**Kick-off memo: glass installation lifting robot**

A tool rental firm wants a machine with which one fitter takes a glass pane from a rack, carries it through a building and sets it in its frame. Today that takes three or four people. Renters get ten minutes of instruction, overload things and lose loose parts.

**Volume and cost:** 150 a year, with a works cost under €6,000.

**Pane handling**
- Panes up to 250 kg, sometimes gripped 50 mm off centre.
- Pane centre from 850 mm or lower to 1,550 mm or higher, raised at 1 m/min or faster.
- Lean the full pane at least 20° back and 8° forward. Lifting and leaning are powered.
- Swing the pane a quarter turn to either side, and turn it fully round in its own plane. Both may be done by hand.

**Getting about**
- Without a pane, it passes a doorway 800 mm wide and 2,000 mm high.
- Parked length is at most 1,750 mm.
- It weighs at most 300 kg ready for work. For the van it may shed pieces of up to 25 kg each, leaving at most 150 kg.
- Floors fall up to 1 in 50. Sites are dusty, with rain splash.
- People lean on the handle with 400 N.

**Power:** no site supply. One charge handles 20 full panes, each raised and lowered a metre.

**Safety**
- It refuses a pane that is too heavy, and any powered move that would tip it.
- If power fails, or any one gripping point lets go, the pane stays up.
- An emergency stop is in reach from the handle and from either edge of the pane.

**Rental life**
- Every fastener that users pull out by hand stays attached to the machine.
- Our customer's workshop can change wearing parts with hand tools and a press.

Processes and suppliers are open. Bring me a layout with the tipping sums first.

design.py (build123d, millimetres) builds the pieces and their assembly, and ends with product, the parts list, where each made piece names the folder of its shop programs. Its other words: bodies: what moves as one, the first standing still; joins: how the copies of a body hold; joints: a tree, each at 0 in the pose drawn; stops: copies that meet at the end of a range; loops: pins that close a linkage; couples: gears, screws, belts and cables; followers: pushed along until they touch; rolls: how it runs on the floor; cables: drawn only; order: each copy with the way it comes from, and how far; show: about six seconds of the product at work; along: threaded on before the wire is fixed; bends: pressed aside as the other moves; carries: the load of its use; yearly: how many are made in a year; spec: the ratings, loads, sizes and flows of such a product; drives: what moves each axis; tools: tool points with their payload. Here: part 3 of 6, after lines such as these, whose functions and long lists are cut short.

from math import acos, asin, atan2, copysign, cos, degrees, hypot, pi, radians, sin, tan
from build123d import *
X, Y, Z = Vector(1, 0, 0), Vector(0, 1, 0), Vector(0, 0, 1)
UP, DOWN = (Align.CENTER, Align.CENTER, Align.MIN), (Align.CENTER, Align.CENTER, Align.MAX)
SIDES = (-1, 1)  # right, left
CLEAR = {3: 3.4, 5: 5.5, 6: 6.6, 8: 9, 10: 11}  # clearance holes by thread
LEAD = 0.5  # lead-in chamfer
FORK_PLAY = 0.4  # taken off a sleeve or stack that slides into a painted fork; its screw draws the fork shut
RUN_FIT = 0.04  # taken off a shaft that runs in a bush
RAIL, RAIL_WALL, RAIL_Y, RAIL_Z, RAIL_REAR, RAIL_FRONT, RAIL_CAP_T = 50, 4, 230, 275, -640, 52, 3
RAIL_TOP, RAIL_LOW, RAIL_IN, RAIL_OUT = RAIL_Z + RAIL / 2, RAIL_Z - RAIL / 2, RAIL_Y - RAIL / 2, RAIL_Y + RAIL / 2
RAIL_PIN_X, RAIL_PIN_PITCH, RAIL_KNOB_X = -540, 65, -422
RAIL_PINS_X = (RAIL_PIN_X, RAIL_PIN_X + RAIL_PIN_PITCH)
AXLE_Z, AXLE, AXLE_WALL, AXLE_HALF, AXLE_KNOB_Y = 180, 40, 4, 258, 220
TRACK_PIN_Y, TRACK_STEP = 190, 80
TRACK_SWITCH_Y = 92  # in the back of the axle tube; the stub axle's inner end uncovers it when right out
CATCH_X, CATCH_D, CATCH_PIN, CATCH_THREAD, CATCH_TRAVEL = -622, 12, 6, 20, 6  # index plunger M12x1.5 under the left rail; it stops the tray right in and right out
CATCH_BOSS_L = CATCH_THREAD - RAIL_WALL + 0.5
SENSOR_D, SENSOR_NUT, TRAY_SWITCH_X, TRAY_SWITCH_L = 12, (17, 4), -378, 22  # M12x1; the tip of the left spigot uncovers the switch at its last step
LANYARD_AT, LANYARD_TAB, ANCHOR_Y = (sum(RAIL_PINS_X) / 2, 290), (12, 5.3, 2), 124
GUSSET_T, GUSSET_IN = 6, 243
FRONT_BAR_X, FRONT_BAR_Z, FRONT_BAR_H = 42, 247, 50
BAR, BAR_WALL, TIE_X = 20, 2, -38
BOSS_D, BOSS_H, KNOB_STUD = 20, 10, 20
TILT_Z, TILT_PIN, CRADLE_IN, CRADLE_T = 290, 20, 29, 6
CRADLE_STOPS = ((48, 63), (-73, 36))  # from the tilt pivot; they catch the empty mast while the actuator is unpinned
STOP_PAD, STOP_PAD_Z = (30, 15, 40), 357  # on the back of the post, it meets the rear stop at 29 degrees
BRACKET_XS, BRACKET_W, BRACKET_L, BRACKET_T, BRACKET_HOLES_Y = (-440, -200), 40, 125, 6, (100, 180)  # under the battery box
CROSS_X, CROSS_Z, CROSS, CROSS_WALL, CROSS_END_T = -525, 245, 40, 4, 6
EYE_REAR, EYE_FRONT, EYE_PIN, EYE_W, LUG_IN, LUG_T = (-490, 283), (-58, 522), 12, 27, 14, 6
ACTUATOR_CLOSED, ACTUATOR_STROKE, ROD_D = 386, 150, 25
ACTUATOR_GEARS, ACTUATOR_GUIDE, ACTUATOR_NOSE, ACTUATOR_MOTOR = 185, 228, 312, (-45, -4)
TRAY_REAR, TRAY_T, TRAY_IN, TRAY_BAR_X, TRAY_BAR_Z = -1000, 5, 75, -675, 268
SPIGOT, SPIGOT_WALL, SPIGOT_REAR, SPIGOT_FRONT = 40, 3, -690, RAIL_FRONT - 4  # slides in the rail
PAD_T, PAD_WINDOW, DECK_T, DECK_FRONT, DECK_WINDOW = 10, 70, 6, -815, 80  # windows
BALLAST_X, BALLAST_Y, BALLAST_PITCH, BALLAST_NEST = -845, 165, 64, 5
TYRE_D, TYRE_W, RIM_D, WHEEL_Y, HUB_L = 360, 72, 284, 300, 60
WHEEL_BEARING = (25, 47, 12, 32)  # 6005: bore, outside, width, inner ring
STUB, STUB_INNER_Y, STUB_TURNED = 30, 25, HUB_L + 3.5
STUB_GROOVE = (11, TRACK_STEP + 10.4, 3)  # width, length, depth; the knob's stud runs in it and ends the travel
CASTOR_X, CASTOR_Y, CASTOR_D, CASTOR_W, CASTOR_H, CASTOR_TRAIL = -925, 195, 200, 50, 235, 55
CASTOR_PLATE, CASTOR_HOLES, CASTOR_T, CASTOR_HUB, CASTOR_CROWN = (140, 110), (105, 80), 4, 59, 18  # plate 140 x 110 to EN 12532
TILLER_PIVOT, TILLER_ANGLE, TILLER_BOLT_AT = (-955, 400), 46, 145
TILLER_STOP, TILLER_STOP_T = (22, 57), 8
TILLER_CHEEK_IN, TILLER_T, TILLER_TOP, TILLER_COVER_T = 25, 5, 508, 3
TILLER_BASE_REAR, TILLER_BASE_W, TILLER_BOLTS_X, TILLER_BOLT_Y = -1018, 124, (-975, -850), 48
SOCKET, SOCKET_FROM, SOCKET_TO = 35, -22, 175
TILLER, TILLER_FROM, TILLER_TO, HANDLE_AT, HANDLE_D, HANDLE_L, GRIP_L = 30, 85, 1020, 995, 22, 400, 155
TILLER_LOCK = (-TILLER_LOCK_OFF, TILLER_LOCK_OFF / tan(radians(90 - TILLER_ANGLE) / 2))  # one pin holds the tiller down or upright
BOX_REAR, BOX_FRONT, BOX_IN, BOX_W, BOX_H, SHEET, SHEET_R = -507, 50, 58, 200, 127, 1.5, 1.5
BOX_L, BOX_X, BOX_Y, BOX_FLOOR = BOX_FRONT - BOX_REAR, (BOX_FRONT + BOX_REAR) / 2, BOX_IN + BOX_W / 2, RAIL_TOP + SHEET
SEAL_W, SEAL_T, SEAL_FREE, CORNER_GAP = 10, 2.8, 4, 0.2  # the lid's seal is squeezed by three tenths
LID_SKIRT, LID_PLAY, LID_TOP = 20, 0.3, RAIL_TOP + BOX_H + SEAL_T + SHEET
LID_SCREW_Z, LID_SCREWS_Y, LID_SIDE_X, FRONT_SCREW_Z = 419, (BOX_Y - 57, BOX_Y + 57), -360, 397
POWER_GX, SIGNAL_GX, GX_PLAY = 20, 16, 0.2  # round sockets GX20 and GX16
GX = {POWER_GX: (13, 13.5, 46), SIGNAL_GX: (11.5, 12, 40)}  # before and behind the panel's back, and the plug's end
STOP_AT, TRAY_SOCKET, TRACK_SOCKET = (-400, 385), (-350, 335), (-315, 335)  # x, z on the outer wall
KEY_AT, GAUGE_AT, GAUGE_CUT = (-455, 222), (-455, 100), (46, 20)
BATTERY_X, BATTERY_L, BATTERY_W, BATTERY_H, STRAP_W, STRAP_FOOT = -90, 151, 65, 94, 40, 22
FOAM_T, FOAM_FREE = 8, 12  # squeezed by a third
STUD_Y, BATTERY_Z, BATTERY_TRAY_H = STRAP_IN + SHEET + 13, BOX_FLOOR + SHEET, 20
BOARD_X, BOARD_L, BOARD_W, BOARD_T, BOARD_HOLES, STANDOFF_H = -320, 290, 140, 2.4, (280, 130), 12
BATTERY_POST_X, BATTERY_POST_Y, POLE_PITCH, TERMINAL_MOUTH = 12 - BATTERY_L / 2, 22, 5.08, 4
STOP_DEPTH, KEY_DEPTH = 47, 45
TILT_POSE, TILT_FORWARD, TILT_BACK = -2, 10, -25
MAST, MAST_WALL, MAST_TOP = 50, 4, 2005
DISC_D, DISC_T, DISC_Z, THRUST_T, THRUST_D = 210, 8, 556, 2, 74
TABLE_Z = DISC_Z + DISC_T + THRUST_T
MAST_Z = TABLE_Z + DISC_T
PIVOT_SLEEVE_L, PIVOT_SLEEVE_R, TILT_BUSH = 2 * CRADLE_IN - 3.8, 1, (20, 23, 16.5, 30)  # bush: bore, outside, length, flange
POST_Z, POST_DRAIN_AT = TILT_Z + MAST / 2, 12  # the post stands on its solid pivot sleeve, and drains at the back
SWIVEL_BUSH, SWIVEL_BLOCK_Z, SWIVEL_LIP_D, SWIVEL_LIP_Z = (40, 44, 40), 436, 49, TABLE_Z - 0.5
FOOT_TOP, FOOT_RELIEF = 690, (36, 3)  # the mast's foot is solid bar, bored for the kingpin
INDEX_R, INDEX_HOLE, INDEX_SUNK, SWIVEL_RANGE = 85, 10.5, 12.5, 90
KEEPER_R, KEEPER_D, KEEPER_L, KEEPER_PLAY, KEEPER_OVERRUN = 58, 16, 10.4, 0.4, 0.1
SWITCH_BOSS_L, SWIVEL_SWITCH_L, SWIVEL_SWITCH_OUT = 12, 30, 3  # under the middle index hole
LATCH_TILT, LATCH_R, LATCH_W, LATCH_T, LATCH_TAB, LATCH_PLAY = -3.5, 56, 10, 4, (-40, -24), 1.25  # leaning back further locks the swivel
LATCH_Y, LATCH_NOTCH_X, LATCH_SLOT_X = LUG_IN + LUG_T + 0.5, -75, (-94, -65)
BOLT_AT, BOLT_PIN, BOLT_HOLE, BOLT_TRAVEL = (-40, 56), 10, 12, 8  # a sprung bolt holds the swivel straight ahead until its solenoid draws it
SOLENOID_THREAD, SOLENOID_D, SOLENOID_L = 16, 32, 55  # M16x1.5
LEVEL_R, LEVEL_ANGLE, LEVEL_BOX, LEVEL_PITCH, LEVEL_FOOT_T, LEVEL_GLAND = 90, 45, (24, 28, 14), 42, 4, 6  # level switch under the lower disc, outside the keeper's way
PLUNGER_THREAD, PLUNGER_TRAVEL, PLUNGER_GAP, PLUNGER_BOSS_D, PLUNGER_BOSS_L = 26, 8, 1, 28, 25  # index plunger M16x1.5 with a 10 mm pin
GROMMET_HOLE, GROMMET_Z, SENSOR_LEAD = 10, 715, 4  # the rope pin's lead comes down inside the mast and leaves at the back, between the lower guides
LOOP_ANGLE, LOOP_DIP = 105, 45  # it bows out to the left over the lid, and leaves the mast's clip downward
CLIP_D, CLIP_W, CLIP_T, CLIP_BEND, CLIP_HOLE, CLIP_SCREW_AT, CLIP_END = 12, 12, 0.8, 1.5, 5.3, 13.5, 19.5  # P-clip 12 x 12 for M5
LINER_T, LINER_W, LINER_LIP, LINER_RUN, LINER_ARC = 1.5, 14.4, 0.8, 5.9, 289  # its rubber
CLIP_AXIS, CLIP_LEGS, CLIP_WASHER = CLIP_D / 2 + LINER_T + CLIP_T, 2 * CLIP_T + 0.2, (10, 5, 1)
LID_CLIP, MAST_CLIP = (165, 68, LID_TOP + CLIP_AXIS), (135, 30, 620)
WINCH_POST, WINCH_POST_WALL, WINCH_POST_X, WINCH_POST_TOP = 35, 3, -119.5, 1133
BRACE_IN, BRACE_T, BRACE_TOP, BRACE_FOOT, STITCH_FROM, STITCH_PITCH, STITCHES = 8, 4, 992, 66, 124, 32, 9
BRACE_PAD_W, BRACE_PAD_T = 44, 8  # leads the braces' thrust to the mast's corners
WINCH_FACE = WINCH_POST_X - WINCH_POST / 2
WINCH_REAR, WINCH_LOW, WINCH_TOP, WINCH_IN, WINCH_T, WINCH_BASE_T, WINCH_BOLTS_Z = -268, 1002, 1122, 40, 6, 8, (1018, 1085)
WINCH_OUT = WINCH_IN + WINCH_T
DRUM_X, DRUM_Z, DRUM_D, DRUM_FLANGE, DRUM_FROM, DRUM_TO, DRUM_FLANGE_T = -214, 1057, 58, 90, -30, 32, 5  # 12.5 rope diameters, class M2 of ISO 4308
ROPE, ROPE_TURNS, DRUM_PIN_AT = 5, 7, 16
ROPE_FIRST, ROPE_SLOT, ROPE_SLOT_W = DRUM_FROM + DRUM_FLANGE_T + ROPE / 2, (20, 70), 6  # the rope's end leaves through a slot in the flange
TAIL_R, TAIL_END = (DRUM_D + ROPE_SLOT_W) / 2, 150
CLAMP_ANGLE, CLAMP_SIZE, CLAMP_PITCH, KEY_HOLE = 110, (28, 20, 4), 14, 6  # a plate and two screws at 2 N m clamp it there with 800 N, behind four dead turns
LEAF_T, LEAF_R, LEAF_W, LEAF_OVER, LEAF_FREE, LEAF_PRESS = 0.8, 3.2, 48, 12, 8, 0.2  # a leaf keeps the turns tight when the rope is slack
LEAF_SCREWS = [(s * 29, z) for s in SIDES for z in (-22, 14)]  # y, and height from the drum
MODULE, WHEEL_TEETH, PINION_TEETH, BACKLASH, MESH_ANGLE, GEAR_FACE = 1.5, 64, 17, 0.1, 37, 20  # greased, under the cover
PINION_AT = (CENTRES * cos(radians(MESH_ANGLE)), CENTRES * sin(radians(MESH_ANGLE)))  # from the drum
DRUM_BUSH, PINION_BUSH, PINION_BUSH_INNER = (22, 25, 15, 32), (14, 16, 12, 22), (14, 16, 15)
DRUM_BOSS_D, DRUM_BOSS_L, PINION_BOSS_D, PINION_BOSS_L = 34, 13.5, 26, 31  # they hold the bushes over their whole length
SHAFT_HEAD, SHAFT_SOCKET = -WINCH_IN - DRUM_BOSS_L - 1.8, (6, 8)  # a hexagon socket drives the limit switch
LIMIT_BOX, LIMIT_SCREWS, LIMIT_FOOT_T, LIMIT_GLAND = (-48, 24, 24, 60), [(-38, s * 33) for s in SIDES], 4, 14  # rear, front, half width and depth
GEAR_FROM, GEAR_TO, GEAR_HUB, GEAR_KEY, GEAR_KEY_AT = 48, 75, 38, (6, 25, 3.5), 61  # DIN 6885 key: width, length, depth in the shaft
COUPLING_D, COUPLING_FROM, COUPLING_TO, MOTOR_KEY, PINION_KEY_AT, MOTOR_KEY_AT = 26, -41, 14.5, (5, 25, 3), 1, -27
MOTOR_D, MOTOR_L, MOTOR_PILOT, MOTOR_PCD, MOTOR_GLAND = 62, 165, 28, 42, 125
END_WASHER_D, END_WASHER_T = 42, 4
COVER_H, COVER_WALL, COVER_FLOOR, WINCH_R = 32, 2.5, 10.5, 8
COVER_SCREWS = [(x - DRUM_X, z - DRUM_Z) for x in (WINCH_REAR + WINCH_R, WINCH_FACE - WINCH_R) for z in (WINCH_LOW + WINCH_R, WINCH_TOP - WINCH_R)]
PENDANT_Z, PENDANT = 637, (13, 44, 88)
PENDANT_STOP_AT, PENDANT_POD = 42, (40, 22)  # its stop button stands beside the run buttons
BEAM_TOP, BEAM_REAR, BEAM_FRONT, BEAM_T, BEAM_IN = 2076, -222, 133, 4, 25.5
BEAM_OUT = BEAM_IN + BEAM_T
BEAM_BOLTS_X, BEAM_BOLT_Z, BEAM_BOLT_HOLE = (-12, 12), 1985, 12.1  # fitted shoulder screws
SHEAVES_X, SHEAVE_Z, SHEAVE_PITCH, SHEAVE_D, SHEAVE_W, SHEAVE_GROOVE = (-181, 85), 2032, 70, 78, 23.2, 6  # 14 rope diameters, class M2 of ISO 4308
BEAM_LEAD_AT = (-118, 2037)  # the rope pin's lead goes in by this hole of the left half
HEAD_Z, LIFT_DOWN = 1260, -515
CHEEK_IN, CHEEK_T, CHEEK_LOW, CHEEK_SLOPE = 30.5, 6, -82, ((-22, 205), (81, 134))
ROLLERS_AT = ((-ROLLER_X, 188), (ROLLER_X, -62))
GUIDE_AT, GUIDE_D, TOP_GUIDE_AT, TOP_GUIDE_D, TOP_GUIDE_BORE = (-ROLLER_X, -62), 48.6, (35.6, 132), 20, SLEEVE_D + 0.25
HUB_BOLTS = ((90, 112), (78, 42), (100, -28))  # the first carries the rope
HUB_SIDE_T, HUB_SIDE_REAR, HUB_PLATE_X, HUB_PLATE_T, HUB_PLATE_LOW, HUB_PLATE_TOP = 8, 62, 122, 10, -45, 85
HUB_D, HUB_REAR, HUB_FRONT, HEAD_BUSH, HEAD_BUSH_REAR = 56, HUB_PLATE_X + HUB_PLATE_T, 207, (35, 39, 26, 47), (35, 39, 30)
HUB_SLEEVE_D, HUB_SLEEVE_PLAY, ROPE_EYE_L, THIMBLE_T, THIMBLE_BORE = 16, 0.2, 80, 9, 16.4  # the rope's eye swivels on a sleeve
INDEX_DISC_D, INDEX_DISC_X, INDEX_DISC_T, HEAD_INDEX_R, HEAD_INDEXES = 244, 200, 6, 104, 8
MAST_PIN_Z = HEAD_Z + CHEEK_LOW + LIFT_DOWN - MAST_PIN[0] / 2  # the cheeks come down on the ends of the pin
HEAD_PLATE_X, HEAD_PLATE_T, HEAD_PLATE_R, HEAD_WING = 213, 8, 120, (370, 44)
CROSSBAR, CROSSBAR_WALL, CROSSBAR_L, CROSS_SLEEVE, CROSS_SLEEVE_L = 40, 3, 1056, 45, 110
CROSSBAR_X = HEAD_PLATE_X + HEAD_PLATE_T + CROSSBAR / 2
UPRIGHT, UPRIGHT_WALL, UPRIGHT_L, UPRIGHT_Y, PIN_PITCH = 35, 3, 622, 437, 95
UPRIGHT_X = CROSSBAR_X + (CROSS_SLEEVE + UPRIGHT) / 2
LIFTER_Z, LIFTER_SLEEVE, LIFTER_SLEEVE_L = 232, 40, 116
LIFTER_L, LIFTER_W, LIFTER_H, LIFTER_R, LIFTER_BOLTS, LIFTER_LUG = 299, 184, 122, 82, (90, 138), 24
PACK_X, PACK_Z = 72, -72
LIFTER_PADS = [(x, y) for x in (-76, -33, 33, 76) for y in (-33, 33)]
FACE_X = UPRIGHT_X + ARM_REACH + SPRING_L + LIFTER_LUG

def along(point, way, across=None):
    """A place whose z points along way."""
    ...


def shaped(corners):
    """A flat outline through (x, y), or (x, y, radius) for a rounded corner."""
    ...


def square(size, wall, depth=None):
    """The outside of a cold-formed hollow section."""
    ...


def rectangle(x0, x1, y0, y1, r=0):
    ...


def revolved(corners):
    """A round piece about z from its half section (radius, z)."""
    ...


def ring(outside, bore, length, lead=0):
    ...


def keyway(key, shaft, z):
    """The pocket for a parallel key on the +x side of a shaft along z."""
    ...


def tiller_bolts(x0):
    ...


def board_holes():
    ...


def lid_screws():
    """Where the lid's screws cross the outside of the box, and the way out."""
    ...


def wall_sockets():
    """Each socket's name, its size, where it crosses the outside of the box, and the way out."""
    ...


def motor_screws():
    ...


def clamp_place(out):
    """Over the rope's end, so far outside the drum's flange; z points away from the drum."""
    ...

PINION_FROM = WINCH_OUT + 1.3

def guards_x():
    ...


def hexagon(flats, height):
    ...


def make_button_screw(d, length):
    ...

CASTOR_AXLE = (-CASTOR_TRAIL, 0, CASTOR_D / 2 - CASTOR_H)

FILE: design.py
def make_grommet():
    """Its collar lies on z = 0, and its lip springs out behind the wall."""
    r, bore = GROMMET_HOLE / 2, SENSOR_LEAD / 2 + 0.2
    return revolved([(bore, 1.5), (r + 2, 1.5), (r + 2, 0), (r, 0), (r, -MAST_WALL), (r + 0.5, -MAST_WALL), (r - 0.5, -MAST_WALL - 2), (bore, -MAST_WALL - 2)])


def make_clip_band():
    """Its lower leg lies on z = 0; the leads run along y, and the screw is at +x."""
    r, bend, upper = CLIP_AXIS - CLIP_T / 2, CLIP_BEND + CLIP_T / 2, CLIP_LEGS - CLIP_T / 2
    fall = degrees(asin((CLIP_AXIS - upper - bend) / (r + bend)))
    knee = (r + bend) * cos(radians(fall))
    with BuildPart() as band:
        with BuildLine(Plane.XZ) as path:
            Line((CLIP_END, CLIP_T / 2), (0, CLIP_T / 2))
            CenterArc((0, CLIP_AXIS), r, -90, -270 - fall)
            CenterArc((knee, upper + bend), bend, 180 - fall, 90 + fall)
            Line((knee, upper), (CLIP_END, upper))
        with BuildSketch(Plane((CLIP_END, 0, CLIP_T / 2), x_dir=Y, z_dir=-X)):
            Rectangle(CLIP_W, CLIP_T)
        sweep(path=path.line)
        with Locations((CLIP_SCREW_AT, 0)):
            Hole(CLIP_HOLE / 2)
        fillet(band.edges().filter_by(Axis.Z).group_by(Axis.X)[-1], 0.4 * CLIP_W)
    return band.part


def make_clip_liner():
    """A rubber channel round the band; the screw presses its lips flat on the face below."""
    with BuildPart() as liner:
        with BuildSketch(Plane.YZ) as channel:
            add(rectangle(-LINER_W / 2, LINER_W / 2, -LINER_LIP, CLIP_T + LINER_T))
            with Locations((0, CLIP_T / 2)):
                Rectangle(CLIP_W + 0.1, CLIP_T + 0.1, mode=Mode.SUBTRACT)
            Rectangle(CLIP_W - 4, LINER_LIP, align=(Align.CENTER, Align.MAX), mode=Mode.SUBTRACT)
        extrude(amount=LINER_RUN)
        revolve(channel.sketch, axis=Axis((0, 0, CLIP_AXIS), Y), revolution_arc=LINER_ARC)
        split(bisect_by=Plane.XY)
    return liner.part


def make_clip_screw():
    """Its captive washer lies on z = 0."""
    with BuildPart() as fastener:
        add(ring(*CLIP_WASHER))
        with Locations((0, 0, CLIP_WASHER[2])):
            add(make_button_screw(5, 8))
    return fastener.part


def make_solenoid():
    """Its shoulder lies on z = 0 and its threaded nose points to -z; coil and spring are inside."""
    with BuildPart() as solenoid:
        Cylinder(SOLENOID_THREAD / 2, DISC_T, align=DOWN)
        add(hexagon(27, 7))
        add(revolved([(0, 7), (SOLENOID_D / 2, 7), (SOLENOID_D / 2, SOLENOID_L, 2), (0, SOLENOID_L)]))
        with Locations(along((0, 0, -DISC_T), -Z)):
            Hole(BOLT_PIN / 2 + 0.03, DISC_T + SOLENOID_L / 2 + BOLT_TRAVEL)
    return solenoid.part


def make_solenoid_bolt():
    tip, r = PLUNGER_GAP - DISC_T - THRUST_T - BOLT_TRAVEL, BOLT_PIN / 2 - 0.02
    return revolved([(0, tip), (r - 0.8, tip), (r, tip + 0.8), (r, SOLENOID_L / 2), (0, SOLENOID_L / 2)])


def make_level_switch():
    """From the underside of the lower disc, which lies on z = 0."""
    width, length, depth = LEVEL_BOX
    with BuildPart() as case:
        extrude(rectangle(-width / 2, width / 2, -length / 2, length / 2, 3), amount=depth)
        with BuildSketch():
            SlotCenterToCenter(LEVEL_PITCH, 12, rotation=90)
            with GridLocations(0, LEVEL_PITCH, 1, 2):
                Circle(CLEAR[5] / 2, mode=Mode.SUBTRACT)
        extrude(amount=LEVEL_FOOT_T)
        with Locations((0, 0, depth)):
            Cone(4, 3, LEVEL_GLAND, align=UP)
    return case.part


def sensor(length, nose):
    """A threaded barrel with its working end on z = 0; the lead leaves toward -z."""
    return revolved([(0, -length - 5), (3, -length - 5), (4, -length), (SENSOR_D / 2, -length), (SENSOR_D / 2, 0), *nose])


def make_tray_switch():
    return sensor(TRAY_SWITCH_L, [(0, 0)])


def make_swivel_switch():
    # Its plunger is drawn pressed in by the index pin, in one with the barrel
    return sensor(SWIVEL_SWITCH_L, [(3, 0), (3, SWIVEL_SWITCH_OUT, 1), (0, SWIVEL_SWITCH_OUT)])


def make_limit_switch():
    """From the winch's side plate, which lies on z = 0; worm, cams and contacts are inside."""
    rear, front, half, depth = LIMIT_BOX
    with BuildPart() as case:
        extrude(rectangle(rear, front, -half, half, 14), amount=depth)
        fillet(case.edges().group_by(Axis.Z)[-1], 3)
        with BuildSketch():
            SlotCenterPoint((LIMIT_SCREWS[0][0], 0), LIMIT_SCREWS[0], 16)
            with Locations(*LIMIT_SCREWS):
                Circle(CLEAR[5] / 2, mode=Mode.SUBTRACT)
        extrude(amount=LIMIT_FOOT_T)
        Cylinder(DRUM_BOSS_D / 2 + 4, -SHAFT_HEAD - WINCH_OUT + 4, align=UP, mode=Mode.SUBTRACT)
        Cylinder(4.05, 30, align=UP, mode=Mode.SUBTRACT)
        with Locations((0, 0, depth)):
            Cone(7, 4.5, LIMIT_GLAND, align=UP)
    return case.part


def make_limit_spindle():
    """From the head of the drum shaft."""
    with BuildPart() as spindle:
        with Locations((0, 0, 1 - SHAFT_SOCKET[1])):
            add(hexagon(SHAFT_SOCKET[0] - 0.1, SHAFT_SOCKET[1]))
        with Locations((0, 0, 0.5)):
            Cylinder(4, 17, align=UP)
    return spindle.part


def make_actuator_case():
    """From the rear eye, the rod along z and the pin along y."""
    motor = (ACTUATOR_MOTOR[1], ACTUATOR_MOTOR[0])
    with BuildPart() as case:
        Box(28, EYE_W, 36, align=UP)
        with Locations(along((0, 0, 0), Y)):
            Cylinder(14, EYE_W)
        with Locations((0, 0, 36)):
            Cylinder(25, ACTUATOR_GEARS - 36, align=UP)
        with Locations((*motor, 22)):
            add(revolved([(0, 0), (32, 0, 6), (32, 8), (31, 8), (31, 150), (33, 152), (33, ACTUATOR_GEARS - 22), (0, ACTUATOR_GEARS - 22)]))
        with BuildSketch(Plane.XY.offset(ACTUATOR_GEARS)):
            SlotCenterPoint((motor[0] / 2, motor[1] / 2), motor, 68)
        extrude(amount=ACTUATOR_GUIDE - ACTUATOR_GEARS)
        fillet(case.edges().group_by(Axis.Z)[-1], 5)
        with Locations((*motor, ACTUATOR_GUIDE)):
            Cylinder(6, 12, align=UP)  # cable gland
        with Locations(along((0, 0, 0), Y)):
            Hole(EYE_PIN / 2 + 0.05, EYE_W / 2 + 1)
        with Locations((0, 0, 150)):
            Cylinder(ROD_D / 2 + 0.1, ACTUATOR_GUIDE, align=UP, mode=Mode.SUBTRACT)
    return case.part


def make_actuator_guide():
    with BuildPart() as guide:
        with BuildSketch():
            RectangleRounded(44, 44, 8)
            with Locations((-22, 0), (22, 0), (0, -22), (0, 22)):
                Circle(2, mode=Mode.SUBTRACT)
        extrude(amount=ACTUATOR_NOSE - ACTUATOR_GUIDE)
        Hole(ROD_D / 2 + 0.1)
    return guide.part


def make_actuator_nose():
    with BuildPart() as nose:
        extrude(square(47, 6), amount=16)
        fillet(nose.edges().group_by(Axis.Z)[-1], 4)
        Hole(ROD_D / 2 + 0.1)
    return nose.part


def make_actuator_rod():
    """From its eye."""
    with BuildPart() as rod:
        add(revolved([(0, 150 - ACTUATOR_CLOSED), (ROD_D / 2, 150 - ACTUATOR_CLOSED), (ROD_D / 2, 15, 5), (0, 15)]))
        with Locations(along((0, 0, 0), Y)):
            Hole(EYE_PIN / 2 + 0.05)
    return rod.part


def make_winch_motor():
    """From its flange; gearbox, load brake, motor and spring brake lie toward -z."""
    r, pilot = MOTOR_D / 2, (MOTOR_PILOT - RUN_FIT) / 2
    with BuildPart() as motor:
        add(revolved([(7.05, 3), (pilot, 3), (pilot, 0), (r, 0), (r, -52), (r - 1.5, -53), (r - 1.5, -136), (r, -137), (r, -MOTOR_L, 12), (0, -MOTOR_L), (0, -20), (7.05, -20)]))
        with PolarLocations(MOTOR_PCD / 2, 4, start_angle=45):
            Hole(2.5, 10)
        with Locations(along((r - 3, 0, -MOTOR_GLAND), X)):
            Cone(7, 4.5, 20, align=UP)  # cable gland
    return motor.part


def make_motor_shaft():
    with BuildPart() as shaft:
        with Locations((0, 0, -WINCH_OUT - 19.8)):
            Cylinder((PINION_BUSH[0] - RUN_FIT) / 2, 52.6, align=UP)
        add(keyway(MOTOR_KEY, PINION_BUSH[0], MOTOR_KEY_AT), mode=Mode.SUBTRACT)
    return shaft.part


def make_rope_coil():
    # One layer of four and a half to nine and a half turns, by the height of the head, drawn as seven rings with a straight run through the slot
    start, out = ROPE_SLOT
    inner, outer = (Vector(TAIL_R, 0, z).rotate(Axis.Z, angle) for angle, z in ((start + 12, ROPE_FIRST), (out - 6, DRUM_FROM - ROPE / 2)))
    with BuildPart() as coil:
        with BuildSketch(Plane.XZ):
            with Locations(*[((DRUM_D + ROPE) / 2, ROPE_FIRST + k * (ROPE - 0.1)) for k in range(ROPE_TURNS)]):
                Circle(ROPE / 2)
        revolve(axis=Axis.Z)
        with BuildSketch(Plane.XZ.rotated((0, 0, out - 10))):
            with Locations((TAIL_R, DRUM_FROM - ROPE / 2)):
                Circle(ROPE / 2)
        revolve(axis=Axis.Z, revolution_arc=TAIL_END - out + 10)
        with Locations(along(inner, outer - inner)):
            Cylinder(ROPE / 3, (outer - inner).length, align=UP)
    return coil.part


def make_rope_eye():
    """Solid thimble and ferrule in the plane of x and y; the rope leaves along y."""
    with BuildPart() as eye:
        with BuildSketch():
            add(shaped([(-19, -15, 15), (19, -15, 15), (4, 52), (-4, 52)]))
            Circle(THIMBLE_BORE / 2, mode=Mode.SUBTRACT)
        extrude(amount=THIMBLE_T / 2, both=True)
        with BuildSketch(Plane.XZ.offset(-50)):
            SlotOverall(17, 11)
        extrude(amount=50 - ROPE_EYE_L)
    return eye.part


def lifter_outline(inset):
    """An oval of four arcs."""
    a, b, r = LIFTER_L / 2 - inset, LIFTER_W / 2 - inset, LIFTER_R - inset
    flank = ((a - r) ** 2 + b**2 - r**2) / (2 * (b - r))
    x, y = (a - r) * flank / (flank - r), r * (flank - b) / (flank - r)
    with BuildSketch() as outline:
        with BuildLine():
            for s in SIDES:
                ThreePointArc((s * x, -s * y), (s * a, 0), (s * x, s * y))
                ThreePointArc((s * x, s * y), (0, s * b), (-s * x, s * y))
        make_face()
    return outline.sketch


def lifter_filter():
    with BuildSketch() as outline:
        SlotOverall(170, 28)
    return outline.sketch

def make_lifter_body():
    """The pane lies on z = 0. The handle holds pump, board and battery."""
    with BuildPart() as body:
        with BuildSketch(Plane.XY.offset(-16)):
            add(lifter_outline(2))
        extrude(amount=-6)
        fillet(body.edges().group_by(Axis.Z)[0], 3)
        with BuildSketch(Plane.XY.offset(-22)):
            RectangleRounded(250, 80, 30)
        extrude(amount=-22)
        fillet(body.edges().group_by(Axis.Z)[0], 4)
        with BuildSketch(Plane.XY.offset(-44)):
            RectangleRounded(232, 68, 24)
        extrude(amount=44 - LIFTER_H)
        fillet(body.edges().group_by(Axis.Z)[0], 20)
        with BuildSketch(Plane.XZ):
            with Locations((0, -68)):
                RectangleRounded(116, 36, 14)
        extrude(amount=LIFTER_W, both=True, mode=Mode.SUBTRACT)
        with Locations((0, 0, -LIFTER_LUG)):
            with GridLocations(*LIFTER_BOLTS, 2, 2):
                Cylinder(8, 12, align=UP)
                Cylinder(3, 11.5, align=UP, mode=Mode.SUBTRACT)
        with Locations((-70, 0, -LIFTER_H), (70, 0, -LIFTER_H)):  # pump and release buttons
            Cylinder(8, 4)
        add(make_lifter_pack(), mode=Mode.SUBTRACT)
        with Locations((PACK_X, 0, PACK_Z)):  # room for the contacts
            Box(8, 26, 10, align=(Align.MAX, Align.CENTER, Align.CENTER), mode=Mode.SUBTRACT)
    return body.part


def make_lifter_pack():
    """It slides into the end of the handle and latches there."""
    with BuildPart() as pack:
        with BuildSketch(Plane.YZ.offset(PACK_X)):
            with Locations((0, PACK_Z)):
                RectangleRounded(40, 40, 8)
        extrude(amount=117 - PACK_X)
        with BuildSketch(Plane.XZ):
            add(shaped([(94, PACK_Z - 20), (102, PACK_Z - 20.6), (102, PACK_Z - 20)]))
        extrude(amount=8, both=True)
    return pack.part


def make_lifter_foam():
    with BuildPart() as foam:
        with BuildSketch():
            add(lifter_outline(0))
            add(lifter_outline(16), mode=Mode.SUBTRACT)
        extrude(amount=-16)
        fillet(foam.faces().sort_by(Axis.Z)[-1].outer_wire().edges(), 5)
        with Locations((0, 0, -16)):
            with GridLocations(*LIFTER_BOLTS, 2, 2):
                Cylinder(8, 4, align=UP, mode=Mode.SUBTRACT)
    return foam.part


def make_lifter_lip():
    """The silicone lip and the eight friction pads stand on one web."""
    with BuildPart() as lip:
        with BuildSketch(Plane.XY.offset(-16)):
            add(lifter_outline(16))
        extrude(amount=15.5)
        with BuildSketch(Plane.XY.offset(-9)):
            add(lifter_outline(26))
            with Locations(*LIFTER_PADS):
                RectangleRounded(30, 26, 4, mode=Mode.SUBTRACT)
        extrude(amount=9, mode=Mode.SUBTRACT)
        extrude(lifter_filter(), amount=-16, mode=Mode.SUBTRACT)
        with Locations((0, 0, -16)):
            with GridLocations(*LIFTER_BOLTS, 2, 2):
                Cylinder(8, 4, align=UP, mode=Mode.SUBTRACT)
    return lip.part


def make_lifter_face():
    with BuildPart() as face:
        with BuildSketch(Plane.XY.offset(-9)):
            add(lifter_outline(26))
            with Locations(*LIFTER_PADS):
                RectangleRounded(30, 26, 4, mode=Mode.SUBTRACT)
        extrude(amount=6.5)
        extrude(Plane.XY.offset(-9) * lifter_filter(), amount=-7)
        with BuildSketch(Plane.XY.offset(-2.5)):  # filter pad and air inlet
            add(lifter_filter())
            with Locations((45, 54)):
                Circle(4)
        extrude(amount=-1.5, mode=Mode.SUBTRACT)
    return face.part


def make_battery():
    with BuildPart() as battery:
        Box(BATTERY_L, BATTERY_W, BATTERY_H, align=UP)
        fillet(battery.edges(), 2)
        with Locations(*[(BATTERY_POST_X, s * BATTERY_POST_Y, BATTERY_H) for s in SIDES]):
            Box(10, 6.3, 6, align=UP)
    return battery.part


def make_socket(size):
    """The panel's back lies on z = 0."""
    r, (front, back, _) = size / 2, GX[size]
    return revolved([(0, 0.8), (r - 1.5, 0.8), (r - 1.5, front), (r, front), (r, 0), (1.2 * r, 0), (1.2 * r, -2.5), (r, -2.5), (r, 5 - back), (0.65 * r, 5 - back), (0.65 * r, -back), (0, -back)])


def make_panel_nut(flats, bore, height):
    with BuildPart() as nut:
        add(hexagon(flats, height))
        Hole(bore / 2)
    return nut.part


def make_plug(size):
    r, (front, _, end) = size / 2, GX[size]
    return revolved([(0, 1), (r - 1.65, 1), (r - 1.65, front), (r, front), (r, 4.5), (r + 1.75, 4.5), (r + 1.75, front + 4), (r + 0.5, front + 4), (r + 0.5, end - 12, 3), (r - 2.5, end - 9), (r - 2.5, end), (0, end)])


def make_socket_cap():
    r, front = POWER_GX / 2, GX[POWER_GX][0]
    return revolved([(0, front), (r, front), (r, 4.5), (r + 1.75, 4.5), (r + 1.75, front + 3, 1.5), (0, front + 3)])


def panel_switch(front, depth):
    with BuildPart() as switch:
        add(revolved([(0, -14), (11, -14), (11, 0), *front]))
        with Locations((0, 0, -14)):
            Box(20, 8, depth - 14, align=DOWN)  # contact block
    return switch.part


def make_stop_button():
    return panel_switch([(14.75, 0), (14.75, 11), (9, 11), (9, 20), (20, 20), (20, 36, 8), (0, 39)], STOP_DEPTH)


def make_key_switch():
    with BuildPart() as switch:
        add(panel_switch([(15, 0), (15, 9, 2), (9.5, 9), (9.5, 13), (0, 13)], KEY_DEPTH))
        with Locations((0, 0, 13)):
            Box(24, 6, 18, rotation=(0, 0, 45), align=UP)
    return switch.part


def make_gauge():
    length, width = GAUGE_CUT
    with BuildPart() as gauge:
        extrude(rectangle(-length / 2 - 4, length / 2 + 4, -width / 2 - 3, width / 2 + 3, 4), amount=7)
        fillet(gauge.edges().group_by(Axis.Z)[-1], 2)
        extrude(rectangle(0.15 - length / 2, length / 2 - 0.15, 0.15 - width / 2, width / 2 - 0.15, 1), amount=-20)
        with Locations((0, 0, -SHEET - 0.05)):
            Box(length + 1, 8, 4, align=DOWN)  # snap catches
    return gauge.part


def make_pendant():
    """Its magnet lies on z = 0, its lead leaves along y."""
    depth, width, length = PENDANT
    with BuildPart() as pendant:
        extrude(rectangle(-width / 2, width / 2, -length / 2, length / 2, 5), amount=depth)
        fillet(pendant.edges().group_by(Axis.Z)[-1], 3)
        with Locations((0, 0, depth)):
            with GridLocations(20, 30, 2, 2):  # up, down, forward, back
                Cylinder(7, 2, align=UP)
        extrude(rectangle(-PENDANT_STOP_AT, 0, -PENDANT_POD[0] / 2, PENDANT_POD[0] / 2), amount=depth - 3)
        with Locations((-PENDANT_STOP_AT, 0, 0)):
            Cylinder(PENDANT_POD[0] / 2 + 1, PENDANT_POD[1], align=UP)
        with Locations((-PENDANT_STOP_AT, 0, PENDANT_POD[1])):
            add(make_pendant_stop(), mode=Mode.SUBTRACT)
    return pendant.part


def make_pendant_stop():
    return revolved([(0, -5), (10, -5), (10, -3), (8, -3), (8, 6), (15, 6), (15, 14, 4), (0, 16)])


# ---------------------------------------------------------------- where the pieces lie

TILT = Pos(0, 0, TILT_Z) * Rot(0, TILT_POSE, 0) * Pos(0, 0, -TILT_Z)
CARRIAGE = TILT * Pos(0, 0, HEAD_Z)
LEFT_RIGHT = [(s, h) for s in SIDES for h in SIDES]


def spot(place, *point):
    return list((place * Pos(*point)).position)


def aim(place, way):
    return list((place * Pos(way)).position - place.position)


def side(x, y, z):
    """A piece drawn in side view; its z points to the right of the machine, -y."""
    return along((x, y, z), -Y, X)


def both(x, inner, thickness, z):
    return [side(x, -inner, z), side(x, inner + thickness, z)]


def facing(x, y, z):
    """A piece drawn in front view; its z points forward."""
    return along((x, y, z), X, Y)


def across(x, y, z):
    """A tube that runs to the left; its x points up."""
    return along((x, y, z), Y, Z)


def in_loop(out, rearward, z, slope=0):
    """A place on the service loop; its x points along the leads, toward the mast."""
    return Rot(0, 0, LOOP_ANGLE) * Pos(out, rearward, z) * Rot(0, -slope, 0)


def within(frame, places):
    return [frame * p for p in places]


FRONT_EYE = Vector(spot(TILT, EYE_FRONT[0], 0, EYE_FRONT[1]))
REAR_EYE = Vector(EYE_REAR[0], 0, EYE_REAR[1])
ROD_WAY = (FRONT_EYE - REAR_EYE).normalized()
ACTUATOR = along(REAR_EYE, ROD_WAY, Y.cross(ROD_WAY))
TILLER_AXES = Pos(TILLER_PIVOT[0], 0, TILLER_PIVOT[1]) * Rot(0, TILLER_ANGLE - 90, 0)
WINCH = TILT * side(DRUM_X, 0, DRUM_Z)
DRUM = WINCH * Rot(0, 0, MESH_ANGLE)
MOTOR = WINCH * Pos(*PINION_AT, -WINCH_OUT)
PINION = WINCH * Pos(*PINION_AT) * Rot(0, 0, MESH_ANGLE)
WHEELS = [along((0, s * WHEEL_Y, AXLE_Z), s * Y, X) for s in SIDES]
CASTORS = [Pos(CASTOR_X, s * CASTOR_Y, CASTOR_H) for s in SIDES]
SHEAVES = [TILT * side(x, 0, SHEAVE_Z) for x in SHEAVES_X]
ROLLERS = [CARRIAGE * side(x, 0, z) for x, z in ROLLERS_AT]
GUIDES = [CARRIAGE * along((GUIDE_AT[0], s * CHEEK_IN, GUIDE_AT[1]), -s * Y) for s in SIDES]
BRACKETS = [CARRIAGE * Pos(UPRIGHT_X, s * UPRIGHT_Y, h * LIFTER_Z) for s, h in LEFT_RIGHT]
LIFTERS = [b * facing(FACE_X - UPRIGHT_X, 0, 0) for b in BRACKETS]
LIFTER_POINTS = [(a * LIFTER_BOLTS[0] / 2, b * LIFTER_BOLTS[1] / 2) for a, b in LEFT_RIGHT]
SPRING_BOLTS = [p * along((*at, -LIFTER_LUG), -Z) for p in LIFTERS for at in LIFTER_POINTS]
PLUNGER_SEAT = PLUNGER_GAP + PLUNGER_THREAD
PLUNGERS = [TILT * Pos(0, INDEX_R, DISC_Z + DISC_T + PLUNGER_SEAT), CARRIAGE * along((HEAD_PLATE_X - PLUNGER_SEAT, 0, HEAD_INDEX_R), -X)]
KEEPER = TILT * along((KEEPER_R, 0, TABLE_Z), -Z)
RAIL_PINS = [along((x, s * RAIL_OUT, RAIL_Z), s * Y) for s in SIDES for x in RAIL_PINS_X]
TRACK_PINS = [along((-AXLE / 2, s * TRACK_PIN_Y, AXLE_Z), -X) for s in SIDES]
CROSS_PINS = [CARRIAGE * Pos(CROSSBAR_X, s * UPRIGHT_Y, CROSS_SLEEVE / 2) for s in SIDES]
UPRIGHT_PINS = [b * side(0, -LIFTER_SLEEVE / 2, 0) for b in BRACKETS]
TILLER_PINS = [across(TILLER_PIVOT[0] + TILLER_LOCK[0], TILLER_CHEEK_IN + TILLER_T, TILLER_PIVOT[1] + TILLER_LOCK[1])]
SOCKETS = {name: along(Vector(at) - way * SHEET, way, Z.cross(way)) for name, _, at, way in wall_sockets()}
SOCKET_SIZE = {name: size for name, size, *_ in wall_sockets()}
WALL_SCREWS = [*lid_screws(), ((BOX_FRONT, BOX_Y, FRONT_SCREW_Z), X)]
STOP_BUTTON, KEY_SWITCH, GAUGE = along((STOP_AT[0], BOX_IN + BOX_W, STOP_AT[1]), Y, X), Pos(*KEY_AT, LID_TOP + SHEET), Pos(*GAUGE_AT, LID_TOP + SHEET)
BOARD = Pos(BOARD_X, BOX_Y, RAIL_TOP + STANDOFF_H)
BATTERIES = [Pos(BATTERY_X, BOX_Y + s * BATTERY_W / 2, BATTERY_Z) for s in SIDES]
PENDANT_AT = TILT * along((WINCH_FACE, 0, PENDANT_Z), -X, -Y)
ROPE_WAY = (Vector(SHEAVES_X[1] + SHEAVE_PITCH / 2, 0, SHEAVE_Z - HEAD_Z) - Vector(HUB_BOLTS[0][0], 0, HUB_BOLTS[0][1])).normalized()
ROPE_EYE = CARRIAGE * along((HUB_BOLTS[0][0], 0, HUB_BOLTS[0][1]), -Y, Y.cross(ROPE_WAY))
HUB_IN = CHEEK_IN - HUB_SIDE_T
CRADLE_OUT, LUG_OUT, TILLER_OUT = CRADLE_IN + CRADLE_T, LUG_IN + LUG_T, TILLER_CHEEK_IN + TILLER_T
EYES = [Pos(REAR_EYE), Pos(FRONT_EYE)]
LOAD_PIN = EYES[0] * along((0, -LUG_OUT, 0), Y, X)
LATCH = along(FRONT_EYE + Y * (LATCH_Y + LATCH_T), -Y, ROD_WAY)
CATCH = along((CATCH_X, RAIL_Y, RAIL_LOW - CATCH_BOSS_L), -Z)
TRAY_SWITCH = Pos(TRAY_SWITCH_X, RAIL_Y, RAIL_LOW + RAIL_WALL - 0.5)
SWIVEL_SWITCH = TILT * Pos(0, INDEX_R, DISC_Z + DISC_T + PLUNGER_GAP - PLUNGER_TRAVEL - SWIVEL_SWITCH_OUT)
TRACK_SWITCHES = [along((AXLE_WALL - AXLE / 2 - 0.5, s * TRACK_SWITCH_Y, AXLE_Z), X) for s in SIDES]
SOLENOID = TILT * along((*BOLT_AT, DISC_Z), -Z, X)
LEVEL_SWITCH = TILT * Rot(0, 0, LEVEL_ANGLE) * along((LEVEL_R, 0, DISC_Z), -Z, X)
ROPE_PIN = SHEAVES[0] * Pos(0, 0, -BEAM_OUT)
GROMMETS = [TILT * along((-MAST / 2, 0, GROMMET_Z), -X), TILT * across(BEAM_LEAD_AT[0], BEAM_OUT, BEAM_LEAD_AT[1])]
LOOP_FOOT, LOOP_HEAD = in_loop(*LID_CLIP), TILT * in_loop(*MAST_CLIP, 180 - LOOP_DIP)
CLIPS = [LOOP_FOOT * along((0, 0, -CLIP_AXIS), Z, Y), LOOP_HEAD * along((0, -CLIP_AXIS, 0), Y, Z)]
LIMIT_SWITCH = WINCH * along((0, 0, -WINCH_OUT), -Z, X)
LEAF = TILT * along((WINCH_FACE - WINCH_BASE_T, 0, DRUM_Z), -X, -Y)
GUARDS = [TILT * along((x, -BEAM_IN, SHEAVE_Z), Y, -s * X) for s, x in zip(SIDES, SHEAVES_X)]
TABS = [along((LANYARD_AT[0], s * RAIL_OUT, LANYARD_AT[1]), s * Y) for s in SIDES] + [facing(FRONT_BAR_X + BAR / 2, s * ANCHOR_Y, FRONT_BAR_Z) for s in SIDES]

AT = {
    "Rail": [facing(RAIL_REAR, s * RAIL_Y, RAIL_Z) for s in SIDES],
    "Rail cap": [facing(RAIL_FRONT, s * RAIL_Y, RAIL_Z) for s in SIDES],
    "Axle tube": [across(0, -AXLE_HALF, AXLE_Z)],
    "Front bar": [across(FRONT_BAR_X, -RAIL_IN, FRONT_BAR_Z)],
    "Tie bar": [across(TIE_X, -GUSSET_IN, RAIL_LOW - BAR / 2)],
    "Axle gusset": both(0, GUSSET_IN, GUSSET_T, AXLE_Z),
    "Cradle cheek": both(0, CRADLE_IN, CRADLE_T, TILT_Z),
    "Knob boss": [along((RAIL_KNOB_X, s * RAIL_Y, RAIL_LOW), -Z) for s in SIDES] + [along((0, s * AXLE_KNOB_Y, AXLE_Z - AXLE / 2), -Z) for s in SIDES],
    "Star knob": [along((RAIL_KNOB_X, s * RAIL_Y, RAIL_Z - SPIGOT / 2 - KNOB_STUD), -Z) for s in SIDES] + [along((0, s * AXLE_KNOB_Y, AXLE_Z - STUB / 2 + STUB_GROOVE[2] - KNOB_STUD), -Z) for s in SIDES],
    "Catch boss": [CATCH * Pos(0, 0, -CATCH_BOSS_L)],
    "Catch body": [CATCH],
    "Catch pin": [CATCH],
    "Tray switch": [TRAY_SWITCH],
    "Sensor nut": [along((TRAY_SWITCH_X, RAIL_Y, RAIL_LOW), -Z), TILT * along((0, INDEX_R, DISC_Z - SWITCH_BOSS_L), -Z)] + [along((-AXLE / 2, s * TRACK_SWITCH_Y, AXLE_Z), -X) for s in SIDES],
    "Track switch": TRACK_SWITCHES,
    "Lanyard tab": TABS,
    "Lanyard screw": [p * Pos(0, 0, LANYARD_TAB[2]) for p in TABS],
    "Box bracket": [Pos(x, RAIL_IN, RAIL_TOP - BRACKET_T) for x in BRACKET_XS],
    "Stop sleeve": [side(x, CRADLE_IN - FORK_PLAY / 2, TILT_Z + z) for x, z in CRADLE_STOPS],
    "Stop bolt": [side(x, -CRADLE_OUT, TILT_Z + z) for x, z in CRADLE_STOPS],
    "Stop nut": [across(x, CRADLE_OUT, TILT_Z + z) for x, z in CRADLE_STOPS],
    "Cross member": [across(CROSS_X, CROSS_END_T - RAIL_IN, CROSS_Z)],
    "Cross end": both(CROSS_X, RAIL_IN - CROSS_END_T, CROSS_END_T, CROSS_Z),
    "Rear lug": both(EYE_REAR[0], LUG_IN, LUG_T, EYE_REAR[1]),
    "Rail pin": RAIL_PINS,
    "Rail pin button": RAIL_PINS,
    "Stub axle": [along((0, s * STUB_INNER_Y, AXLE_Z), s * Y, -Z) for s in SIDES],
    "Track pin": TRACK_PINS,
    "Track pin button": TRACK_PINS,
    "Tyre": WHEELS,
    "Wheel centre": WHEELS,
    "Wheel inner ring": [w * Pos(0, 0, z) for w in WHEELS for z in (-HUB_L / 2, HUB_L / 2 - WHEEL_BEARING[2])],
    "Wheel spacer": [w * Pos(0, 0, WHEEL_BEARING[2] - HUB_L / 2) for w in WHEELS],
    "Wheel washer": [w * Pos(0, 0, HUB_L / 2) for w in WHEELS],
    "Wheel bolt": [w * Pos(0, 0, HUB_L / 2 + 2.5) for w in WHEELS],
    "Tray side": both(TRAY_REAR, RAIL_OUT - TRAY_T, TRAY_T, RAIL_TOP),
    "Tray inner": both(TRAY_REAR, TRAY_IN, TRAY_T, RAIL_TOP),
    "Tray back": [facing(TRAY_REAR, 0, RAIL_TOP)],
    "Castor pad": [Pos(CASTOR_X, -CASTOR_Y, CASTOR_H) * Rot(0, 0, 180), Pos(CASTOR_X, CASTOR_Y, CASTOR_H)],
    "Deck": [Pos(TRAY_REAR + TRAY_T, 0, RAIL_TOP - DECK_T)],
    "Tray bar": [across(TRAY_BAR_X, SPIGOT / 2 - RAIL_Y, TRAY_BAR_Z)],
    "Tray spigot": [facing(SPIGOT_REAR, s * RAIL_Y, RAIL_Z) for s in SIDES],
    "Ballast": [Pos(BALLAST_X, s * BALLAST_Y, RAIL_TOP + k * BALLAST_PITCH) for s in SIDES for k in range(3)],
    "Castor plate": CASTORS,
    "Castor fork": CASTORS,
    "Castor wheel": [c * along(CASTOR_AXLE, Y) for c in CASTORS],
    "Castor bolt": [c * along((a * CASTOR_HOLES[0] / 2, b * CASTOR_HOLES[1] / 2, -CASTOR_T), -Z) for c in CASTORS for a, b in LEFT_RIGHT],
    "Tiller base": [Pos(TILLER_BASE_REAR, 0, RAIL_TOP)],
    "Tiller cheek": both(TILLER_PIVOT[0], TILLER_CHEEK_IN, TILLER_T, TILLER_PIVOT[1]),
    "Tiller stop": [TILLER_AXES * facing(-SOCKET / 2 - TILLER_STOP_T, 0, 0)],
    "Tiller cover": [side(TILLER_PIVOT[0], 0, TILLER_PIVOT[1])],
    "Deck bolt": [Pos(*at, RAIL_TOP + TILLER_T) for at in tiller_bolts(0)],
    "Deck nut": [along((*at, RAIL_TOP - DECK_T), -Z) for at in tiller_bolts(0)],
    "Tiller socket": [TILLER_AXES * Pos(0, 0, SOCKET_FROM)],
    "Tiller sleeve": [TILLER_AXES * side(0, TILLER_CHEEK_IN - 0.3, 0)],
    "Tiller": [TILLER_AXES * Pos(0, 0, TILLER_FROM)],
    "Tiller boss": [TILLER_AXES * facing(-TILLER / 2, 0, TILLER_BOLT_AT)],
    "Handle bar": [TILLER_AXES * side(0, HANDLE_L / 2, HANDLE_AT - 5)],
    "Grip": [TILLER_AXES * along((0, s * HANDLE_L / 2, HANDLE_AT - 5), s * Y) for s in SIDES],
    "Tiller plug": [TILLER_AXES * Pos(0, 0, TILLER_TO)],
    "Tiller bolt": [TILLER_AXES * facing(SOCKET / 2, 0, TILLER_BOLT_AT)],
    "Tiller nut": [TILLER_AXES * along((-SOCKET / 2, 0, TILLER_BOLT_AT), -X)],
    "Tiller pivot": [TILLER_AXES * side(0, TILLER_OUT, 0)],
    "Tiller pivot nut": [TILLER_AXES * across(0, TILLER_OUT, 0)],
    "Tiller pin": TILLER_PINS,
    "Tiller pin button": TILLER_PINS,
    "Box": [Pos(BOX_X, BOX_Y, RAIL_TOP)],
    "Floor nut": [Pos(x, y, BOX_FLOOR) for x in BRACKET_XS for y in BRACKET_HOLES_Y],
    "Box bolt": [along((x, y, RAIL_TOP - BRACKET_T), -Z) for x in BRACKET_XS for y in BRACKET_HOLES_Y],
    "Box lid": [Pos(BOX_X, BOX_Y, LID_TOP) * Rot(180, 0, 0)],
    "Lid seal": [Pos(BOX_X, BOX_Y, LID_TOP - SHEET - SEAL_FREE)],
    "Switch panel": [Pos(0, 0, LID_TOP)],
    "Clinch nut": [along(Vector(at) - way * SHEET, -way) for at, way in WALL_SCREWS],
    "Lid screw": [along(Vector(at) + way * (SHEET + LID_PLAY), way) for at, way in lid_screws()],
    "Front screw": [along(*WALL_SCREWS[-1])],
    "Standoff": [BOARD * Pos(*at, -STANDOFF_H) for at in board_holes()],
    "Relay board": [BOARD],
    "Board screw": [BOARD * Pos(*at, BOARD_T) for at in board_holes()],
    "Battery tray": [Pos(BATTERY_X, BOX_Y, BOX_FLOOR)],
    "Battery": BATTERIES,
    "Battery foam": [Pos(BATTERY_X, BOX_Y, BATTERY_Z + BATTERY_H + FOAM_T - FOAM_FREE)],
    "Battery strap": [Pos(BATTERY_X, BOX_Y, BATTERY_Z)],
    "Strap stud": [Pos(BATTERY_X, BOX_Y + s * STUD_Y, RAIL_TOP) for s in SIDES],
    "Strap nut": [Pos(BATTERY_X, BOX_Y + s * STUD_Y, BATTERY_Z + SHEET) for s in SIDES],
    **{f"{name} socket": [place] for name, place in SOCKETS.items()},
    **{f"{name} {'cap' if name == 'Charge' else 'plug'}": [place] for name, place in SOCKETS.items()},
    "Socket nut": [place * Pos(0, 0, SHEET) for name, place in SOCKETS.items() if SOCKET_SIZE[name] == POWER_GX],
    "Signal nut": [place * Pos(0, 0, SHEET) for name, place in SOCKETS.items() if SOCKET_SIZE[name] == SIGNAL_GX],
    "Stop button": [STOP_BUTTON],
    "Key switch": [KEY_SWITCH],
    "Switch nut": [p * along((0, 0, -SHEET), -Z) for p in (STOP_BUTTON, KEY_SWITCH)],
    "Battery gauge": [GAUGE],
    "Actuator case": [ACTUATOR],
    "Actuator guide": [ACTUATOR * Pos(0, 0, ACTUATOR_GUIDE)],
    "Actuator nose": [ACTUATOR * Pos(0, 0, ACTUATOR_NOSE)],
    "Actuator rod": [along(FRONT_EYE, ROD_WAY, Y.cross(ROD_WAY))],
    "Load pin": [LOAD_PIN],
    "Eye pin": [EYES[1] * across(0, -LUG_OUT, 0)],
    "Swivel latch": [LATCH],
    "Eye nut": [e * side(0, -LUG_OUT, 0) for e in EYES],
    "Tilt pin": [side(0, 70 - CRADLE_OUT, TILT_Z)],
    "Tilt nut": [across(0, 70 - CRADLE_OUT, TILT_Z)],
    "Tilt post": [TILT * Pos(0, 0, POST_Z)],
    "Stop pad": [TILT * Pos(-(MAST + STOP_PAD[1]) / 2, 0, STOP_PAD_Z) * Rot(0, 0, 90)],
    "Pivot sleeve": [TILT * side(0, PIVOT_SLEEVE_L / 2, TILT_Z)],
    "Tilt bush": [TILT * along((0, s * PIVOT_SLEEVE_L / 2, TILT_Z), s * Y) for s in SIDES],
    "Swivel block": [TILT * Pos(0, 0, SWIVEL_BLOCK_Z)],
    "Swivel bush": [TILT * Pos(0, 0, z) for z in (SWIVEL_BLOCK_Z + 1, SWIVEL_LIP_Z - SWIVEL_BUSH[2] - 1)],
    "Lower disc": [TILT * Pos(0, 0, DISC_Z)],
    "Switch boss": [TILT * Pos(0, INDEX_R, DISC_Z - SWITCH_BOSS_L)],
    "Swivel switch": [SWIVEL_SWITCH],
    "Solenoid": [SOLENOID],
    "Solenoid bolt": [SOLENOID],
    "Level switch": [LEVEL_SWITCH],
    "Level screw": [LEVEL_SWITCH * Pos(0, s * LEVEL_PITCH / 2, LEVEL_FOOT_T) for s in SIDES],
    "Front lug": within(TILT, both(EYE_FRONT[0], LUG_IN, LUG_T, EYE_FRONT[1])),
    "Thrust ring": [TILT * Pos(0, 0, DISC_Z + DISC_T)],
    "Upper disc": [TILT * Pos(0, 0, TABLE_Z)],
    "Mast foot": [TILT * Pos(0, 0, TABLE_Z)],
    "Kingpin": [TILT * Pos(0, 0, TABLE_Z)],
    "Keeper sleeve": [KEEPER],
    "Keeper washer": [KEEPER * Pos(0, 0, KEEPER_L)],
    "Keeper": [KEEPER * Pos(0, 0, KEEPER_L + 2.5)],
    "Plunger boss": [p * Pos(0, 0, -PLUNGER_BOSS_L) for p in PLUNGERS],
    "Plunger body": PLUNGERS,
    "Plunger pin": PLUNGERS,
    "Mast": [TILT * Pos(0, 0, FOOT_TOP)],
    "Mast pin": [TILT * side(0, 0, MAST_PIN_Z)],
    "Winch post": [TILT * Pos(WINCH_POST_X, 0, MAST_Z)],
    "Post boss": [TILT * facing(WINCH_FACE, 0, z) for z in WINCH_BOLTS_Z],
    "Brace pad": [TILT * facing(-MAST / 2 - BRACE_PAD_T, 0, MAST_Z)],
    "Post plug": [TILT * Pos(WINCH_POST_X, 0, WINCH_POST_TOP)],
    "Brace": within(TILT, both(0, BRACE_IN, BRACE_T, MAST_Z)),
    "Loop bracket": [TILT * in_loop(*MAST_CLIP) * side(0, -CLIP_AXIS, 0)],
    "Cable clip": CLIPS,
    "Cable clip liner": CLIPS,
    "Clip screw": [p * Pos(CLIP_SCREW_AT, 0, CLIP_LEGS) for p in CLIPS],
    "Lid nut": [CLIPS[0] * along((CLIP_SCREW_AT, 0, -SHEET), -Z)],
    "Pendant": [PENDANT_AT],
    "Pendant stop": [PENDANT_AT * Pos(-PENDANT_STOP_AT, 0, PENDANT_POD[1])],
    "Winch base": [TILT * facing(WINCH_FACE - WINCH_BASE_T, 0, DRUM_Z)],
    "Winch gear side": [WINCH * Pos(0, 0, WINCH_IN)],
    "Winch motor side": [WINCH * Pos(0, 0, -WINCH_OUT)],
    "Winch washer": [TILT * facing(WINCH_FACE + WINCH_POST, 0, z) for z in WINCH_BOLTS_Z],
    "Winch bolt": [TILT * facing(WINCH_FACE + WINCH_POST + 1.6, 0, z) for z in WINCH_BOLTS_Z],
    "Drum boss": [WINCH * Pos(0, 0, z) for z in (-WINCH_IN - DRUM_BOSS_L, WINCH_OUT - DRUM_BOSS_L)],
    "Drum bush": [WINCH * along((0, 0, z), s * Z) for s, z in zip(SIDES, (-WINCH_IN - DRUM_BOSS_L, WINCH_OUT))],
    "Pinion boss": [PINION * Pos(0, 0, WINCH_OUT - PINION_BOSS_L)],
    "Inner pinion bush": [PINION * Pos(0, 0, WINCH_OUT - PINION_BOSS_L + LEAD)],
    "Pinion bush": [PINION * Pos(0, 0, WINCH_OUT)],
    "Drum": [DRUM],
    "Drum shaft": [DRUM],
    "Drum pin": [DRUM * along((0, 0, DRUM_PIN_AT), X, Y)],
    "Rope coil": [DRUM],
    "Rope clamp": [DRUM * clamp_place(ROPE)],
    "Rope screw": [DRUM * clamp_place(ROPE + CLAMP_SIZE[2]) * Pos(s * CLAMP_PITCH / 2, 0, 0) for s in SIDES],
    "Rope leaf": [LEAF],
    "Leaf screw": [LEAF * Pos(*at, LEAF_T) for at in LEAF_SCREWS],
    "Leaf nut": [LEAF * along((*at, -WINCH_BASE_T), -Z) for at in LEAF_SCREWS],
    "Limit switch": [LIMIT_SWITCH],
    "Limit spindle": [DRUM * along((0, 0, SHAFT_HEAD - 3), -Z, X)],
    "Limit screw": [LIMIT_SWITCH * Pos(*at, LIMIT_FOOT_T) for at in LIMIT_SCREWS],

    "Gear wheel": [DRUM * Pos(0, 0, GEAR_FROM)],
    "Gear key": [DRUM * along((DRUM_BUSH[0] / 2 - GEAR_KEY[2], 0, GEAR_KEY_AT), X, Z)],
    "End washer": [DRUM * Pos(0, 0, GEAR_TO), CARRIAGE * along((HUB_REAR - 0.3, 0, 0), -X)],
    "End screw": [DRUM * Pos(0, 0, GEAR_TO + END_WASHER_T), CARRIAGE * along((HUB_REAR - 0.3 - END_WASHER_T, 0, 0), -X)],
    "Pinion": [PINION * Pos(0, 0, PINION_FROM)],
    "Coupling": [PINION * Pos(0, 0, COUPLING_FROM)],
    "Coupling screw": [PINION * along((-COUPLING_D / 2 + RUN_FIT / 2, 0, z), -X) for z in (PINION_KEY_AT, MOTOR_KEY_AT)],
    "Motor key": [PINION * along((PINION_BUSH[0] / 2 - MOTOR_KEY[2], 0, z), X, Z) for z in (PINION_KEY_AT, MOTOR_KEY_AT)],
    "Winch motor": [MOTOR],
    "Motor shaft": [PINION],
    "Motor screw": [WINCH * Pos(*at, -WINCH_IN) for at in motor_screws()],
    "Winch cover": [WINCH * Pos(0, 0, WINCH_OUT)],
    "Cover screw": [WINCH * Pos(*at, WINCH_OUT + COVER_FLOOR) for at in COVER_SCREWS],
    "Right beam": [TILT * Pos(0, 0, BEAM_TOP)],
    "Left beam": [TILT * Pos(0, 0, BEAM_TOP)],
    "Beam bolt": [TILT * side(x, BEAM_OUT, BEAM_BOLT_Z) for x in BEAM_BOLTS_X],
    "Beam nut": [TILT * across(x, BEAM_OUT, BEAM_BOLT_Z) for x in BEAM_BOLTS_X],
    "Rope guard": GUARDS,
    "Guard bolt": [TILT * side(x, -BEAM_OUT, SHEAVE_Z) for x in guards_x()],
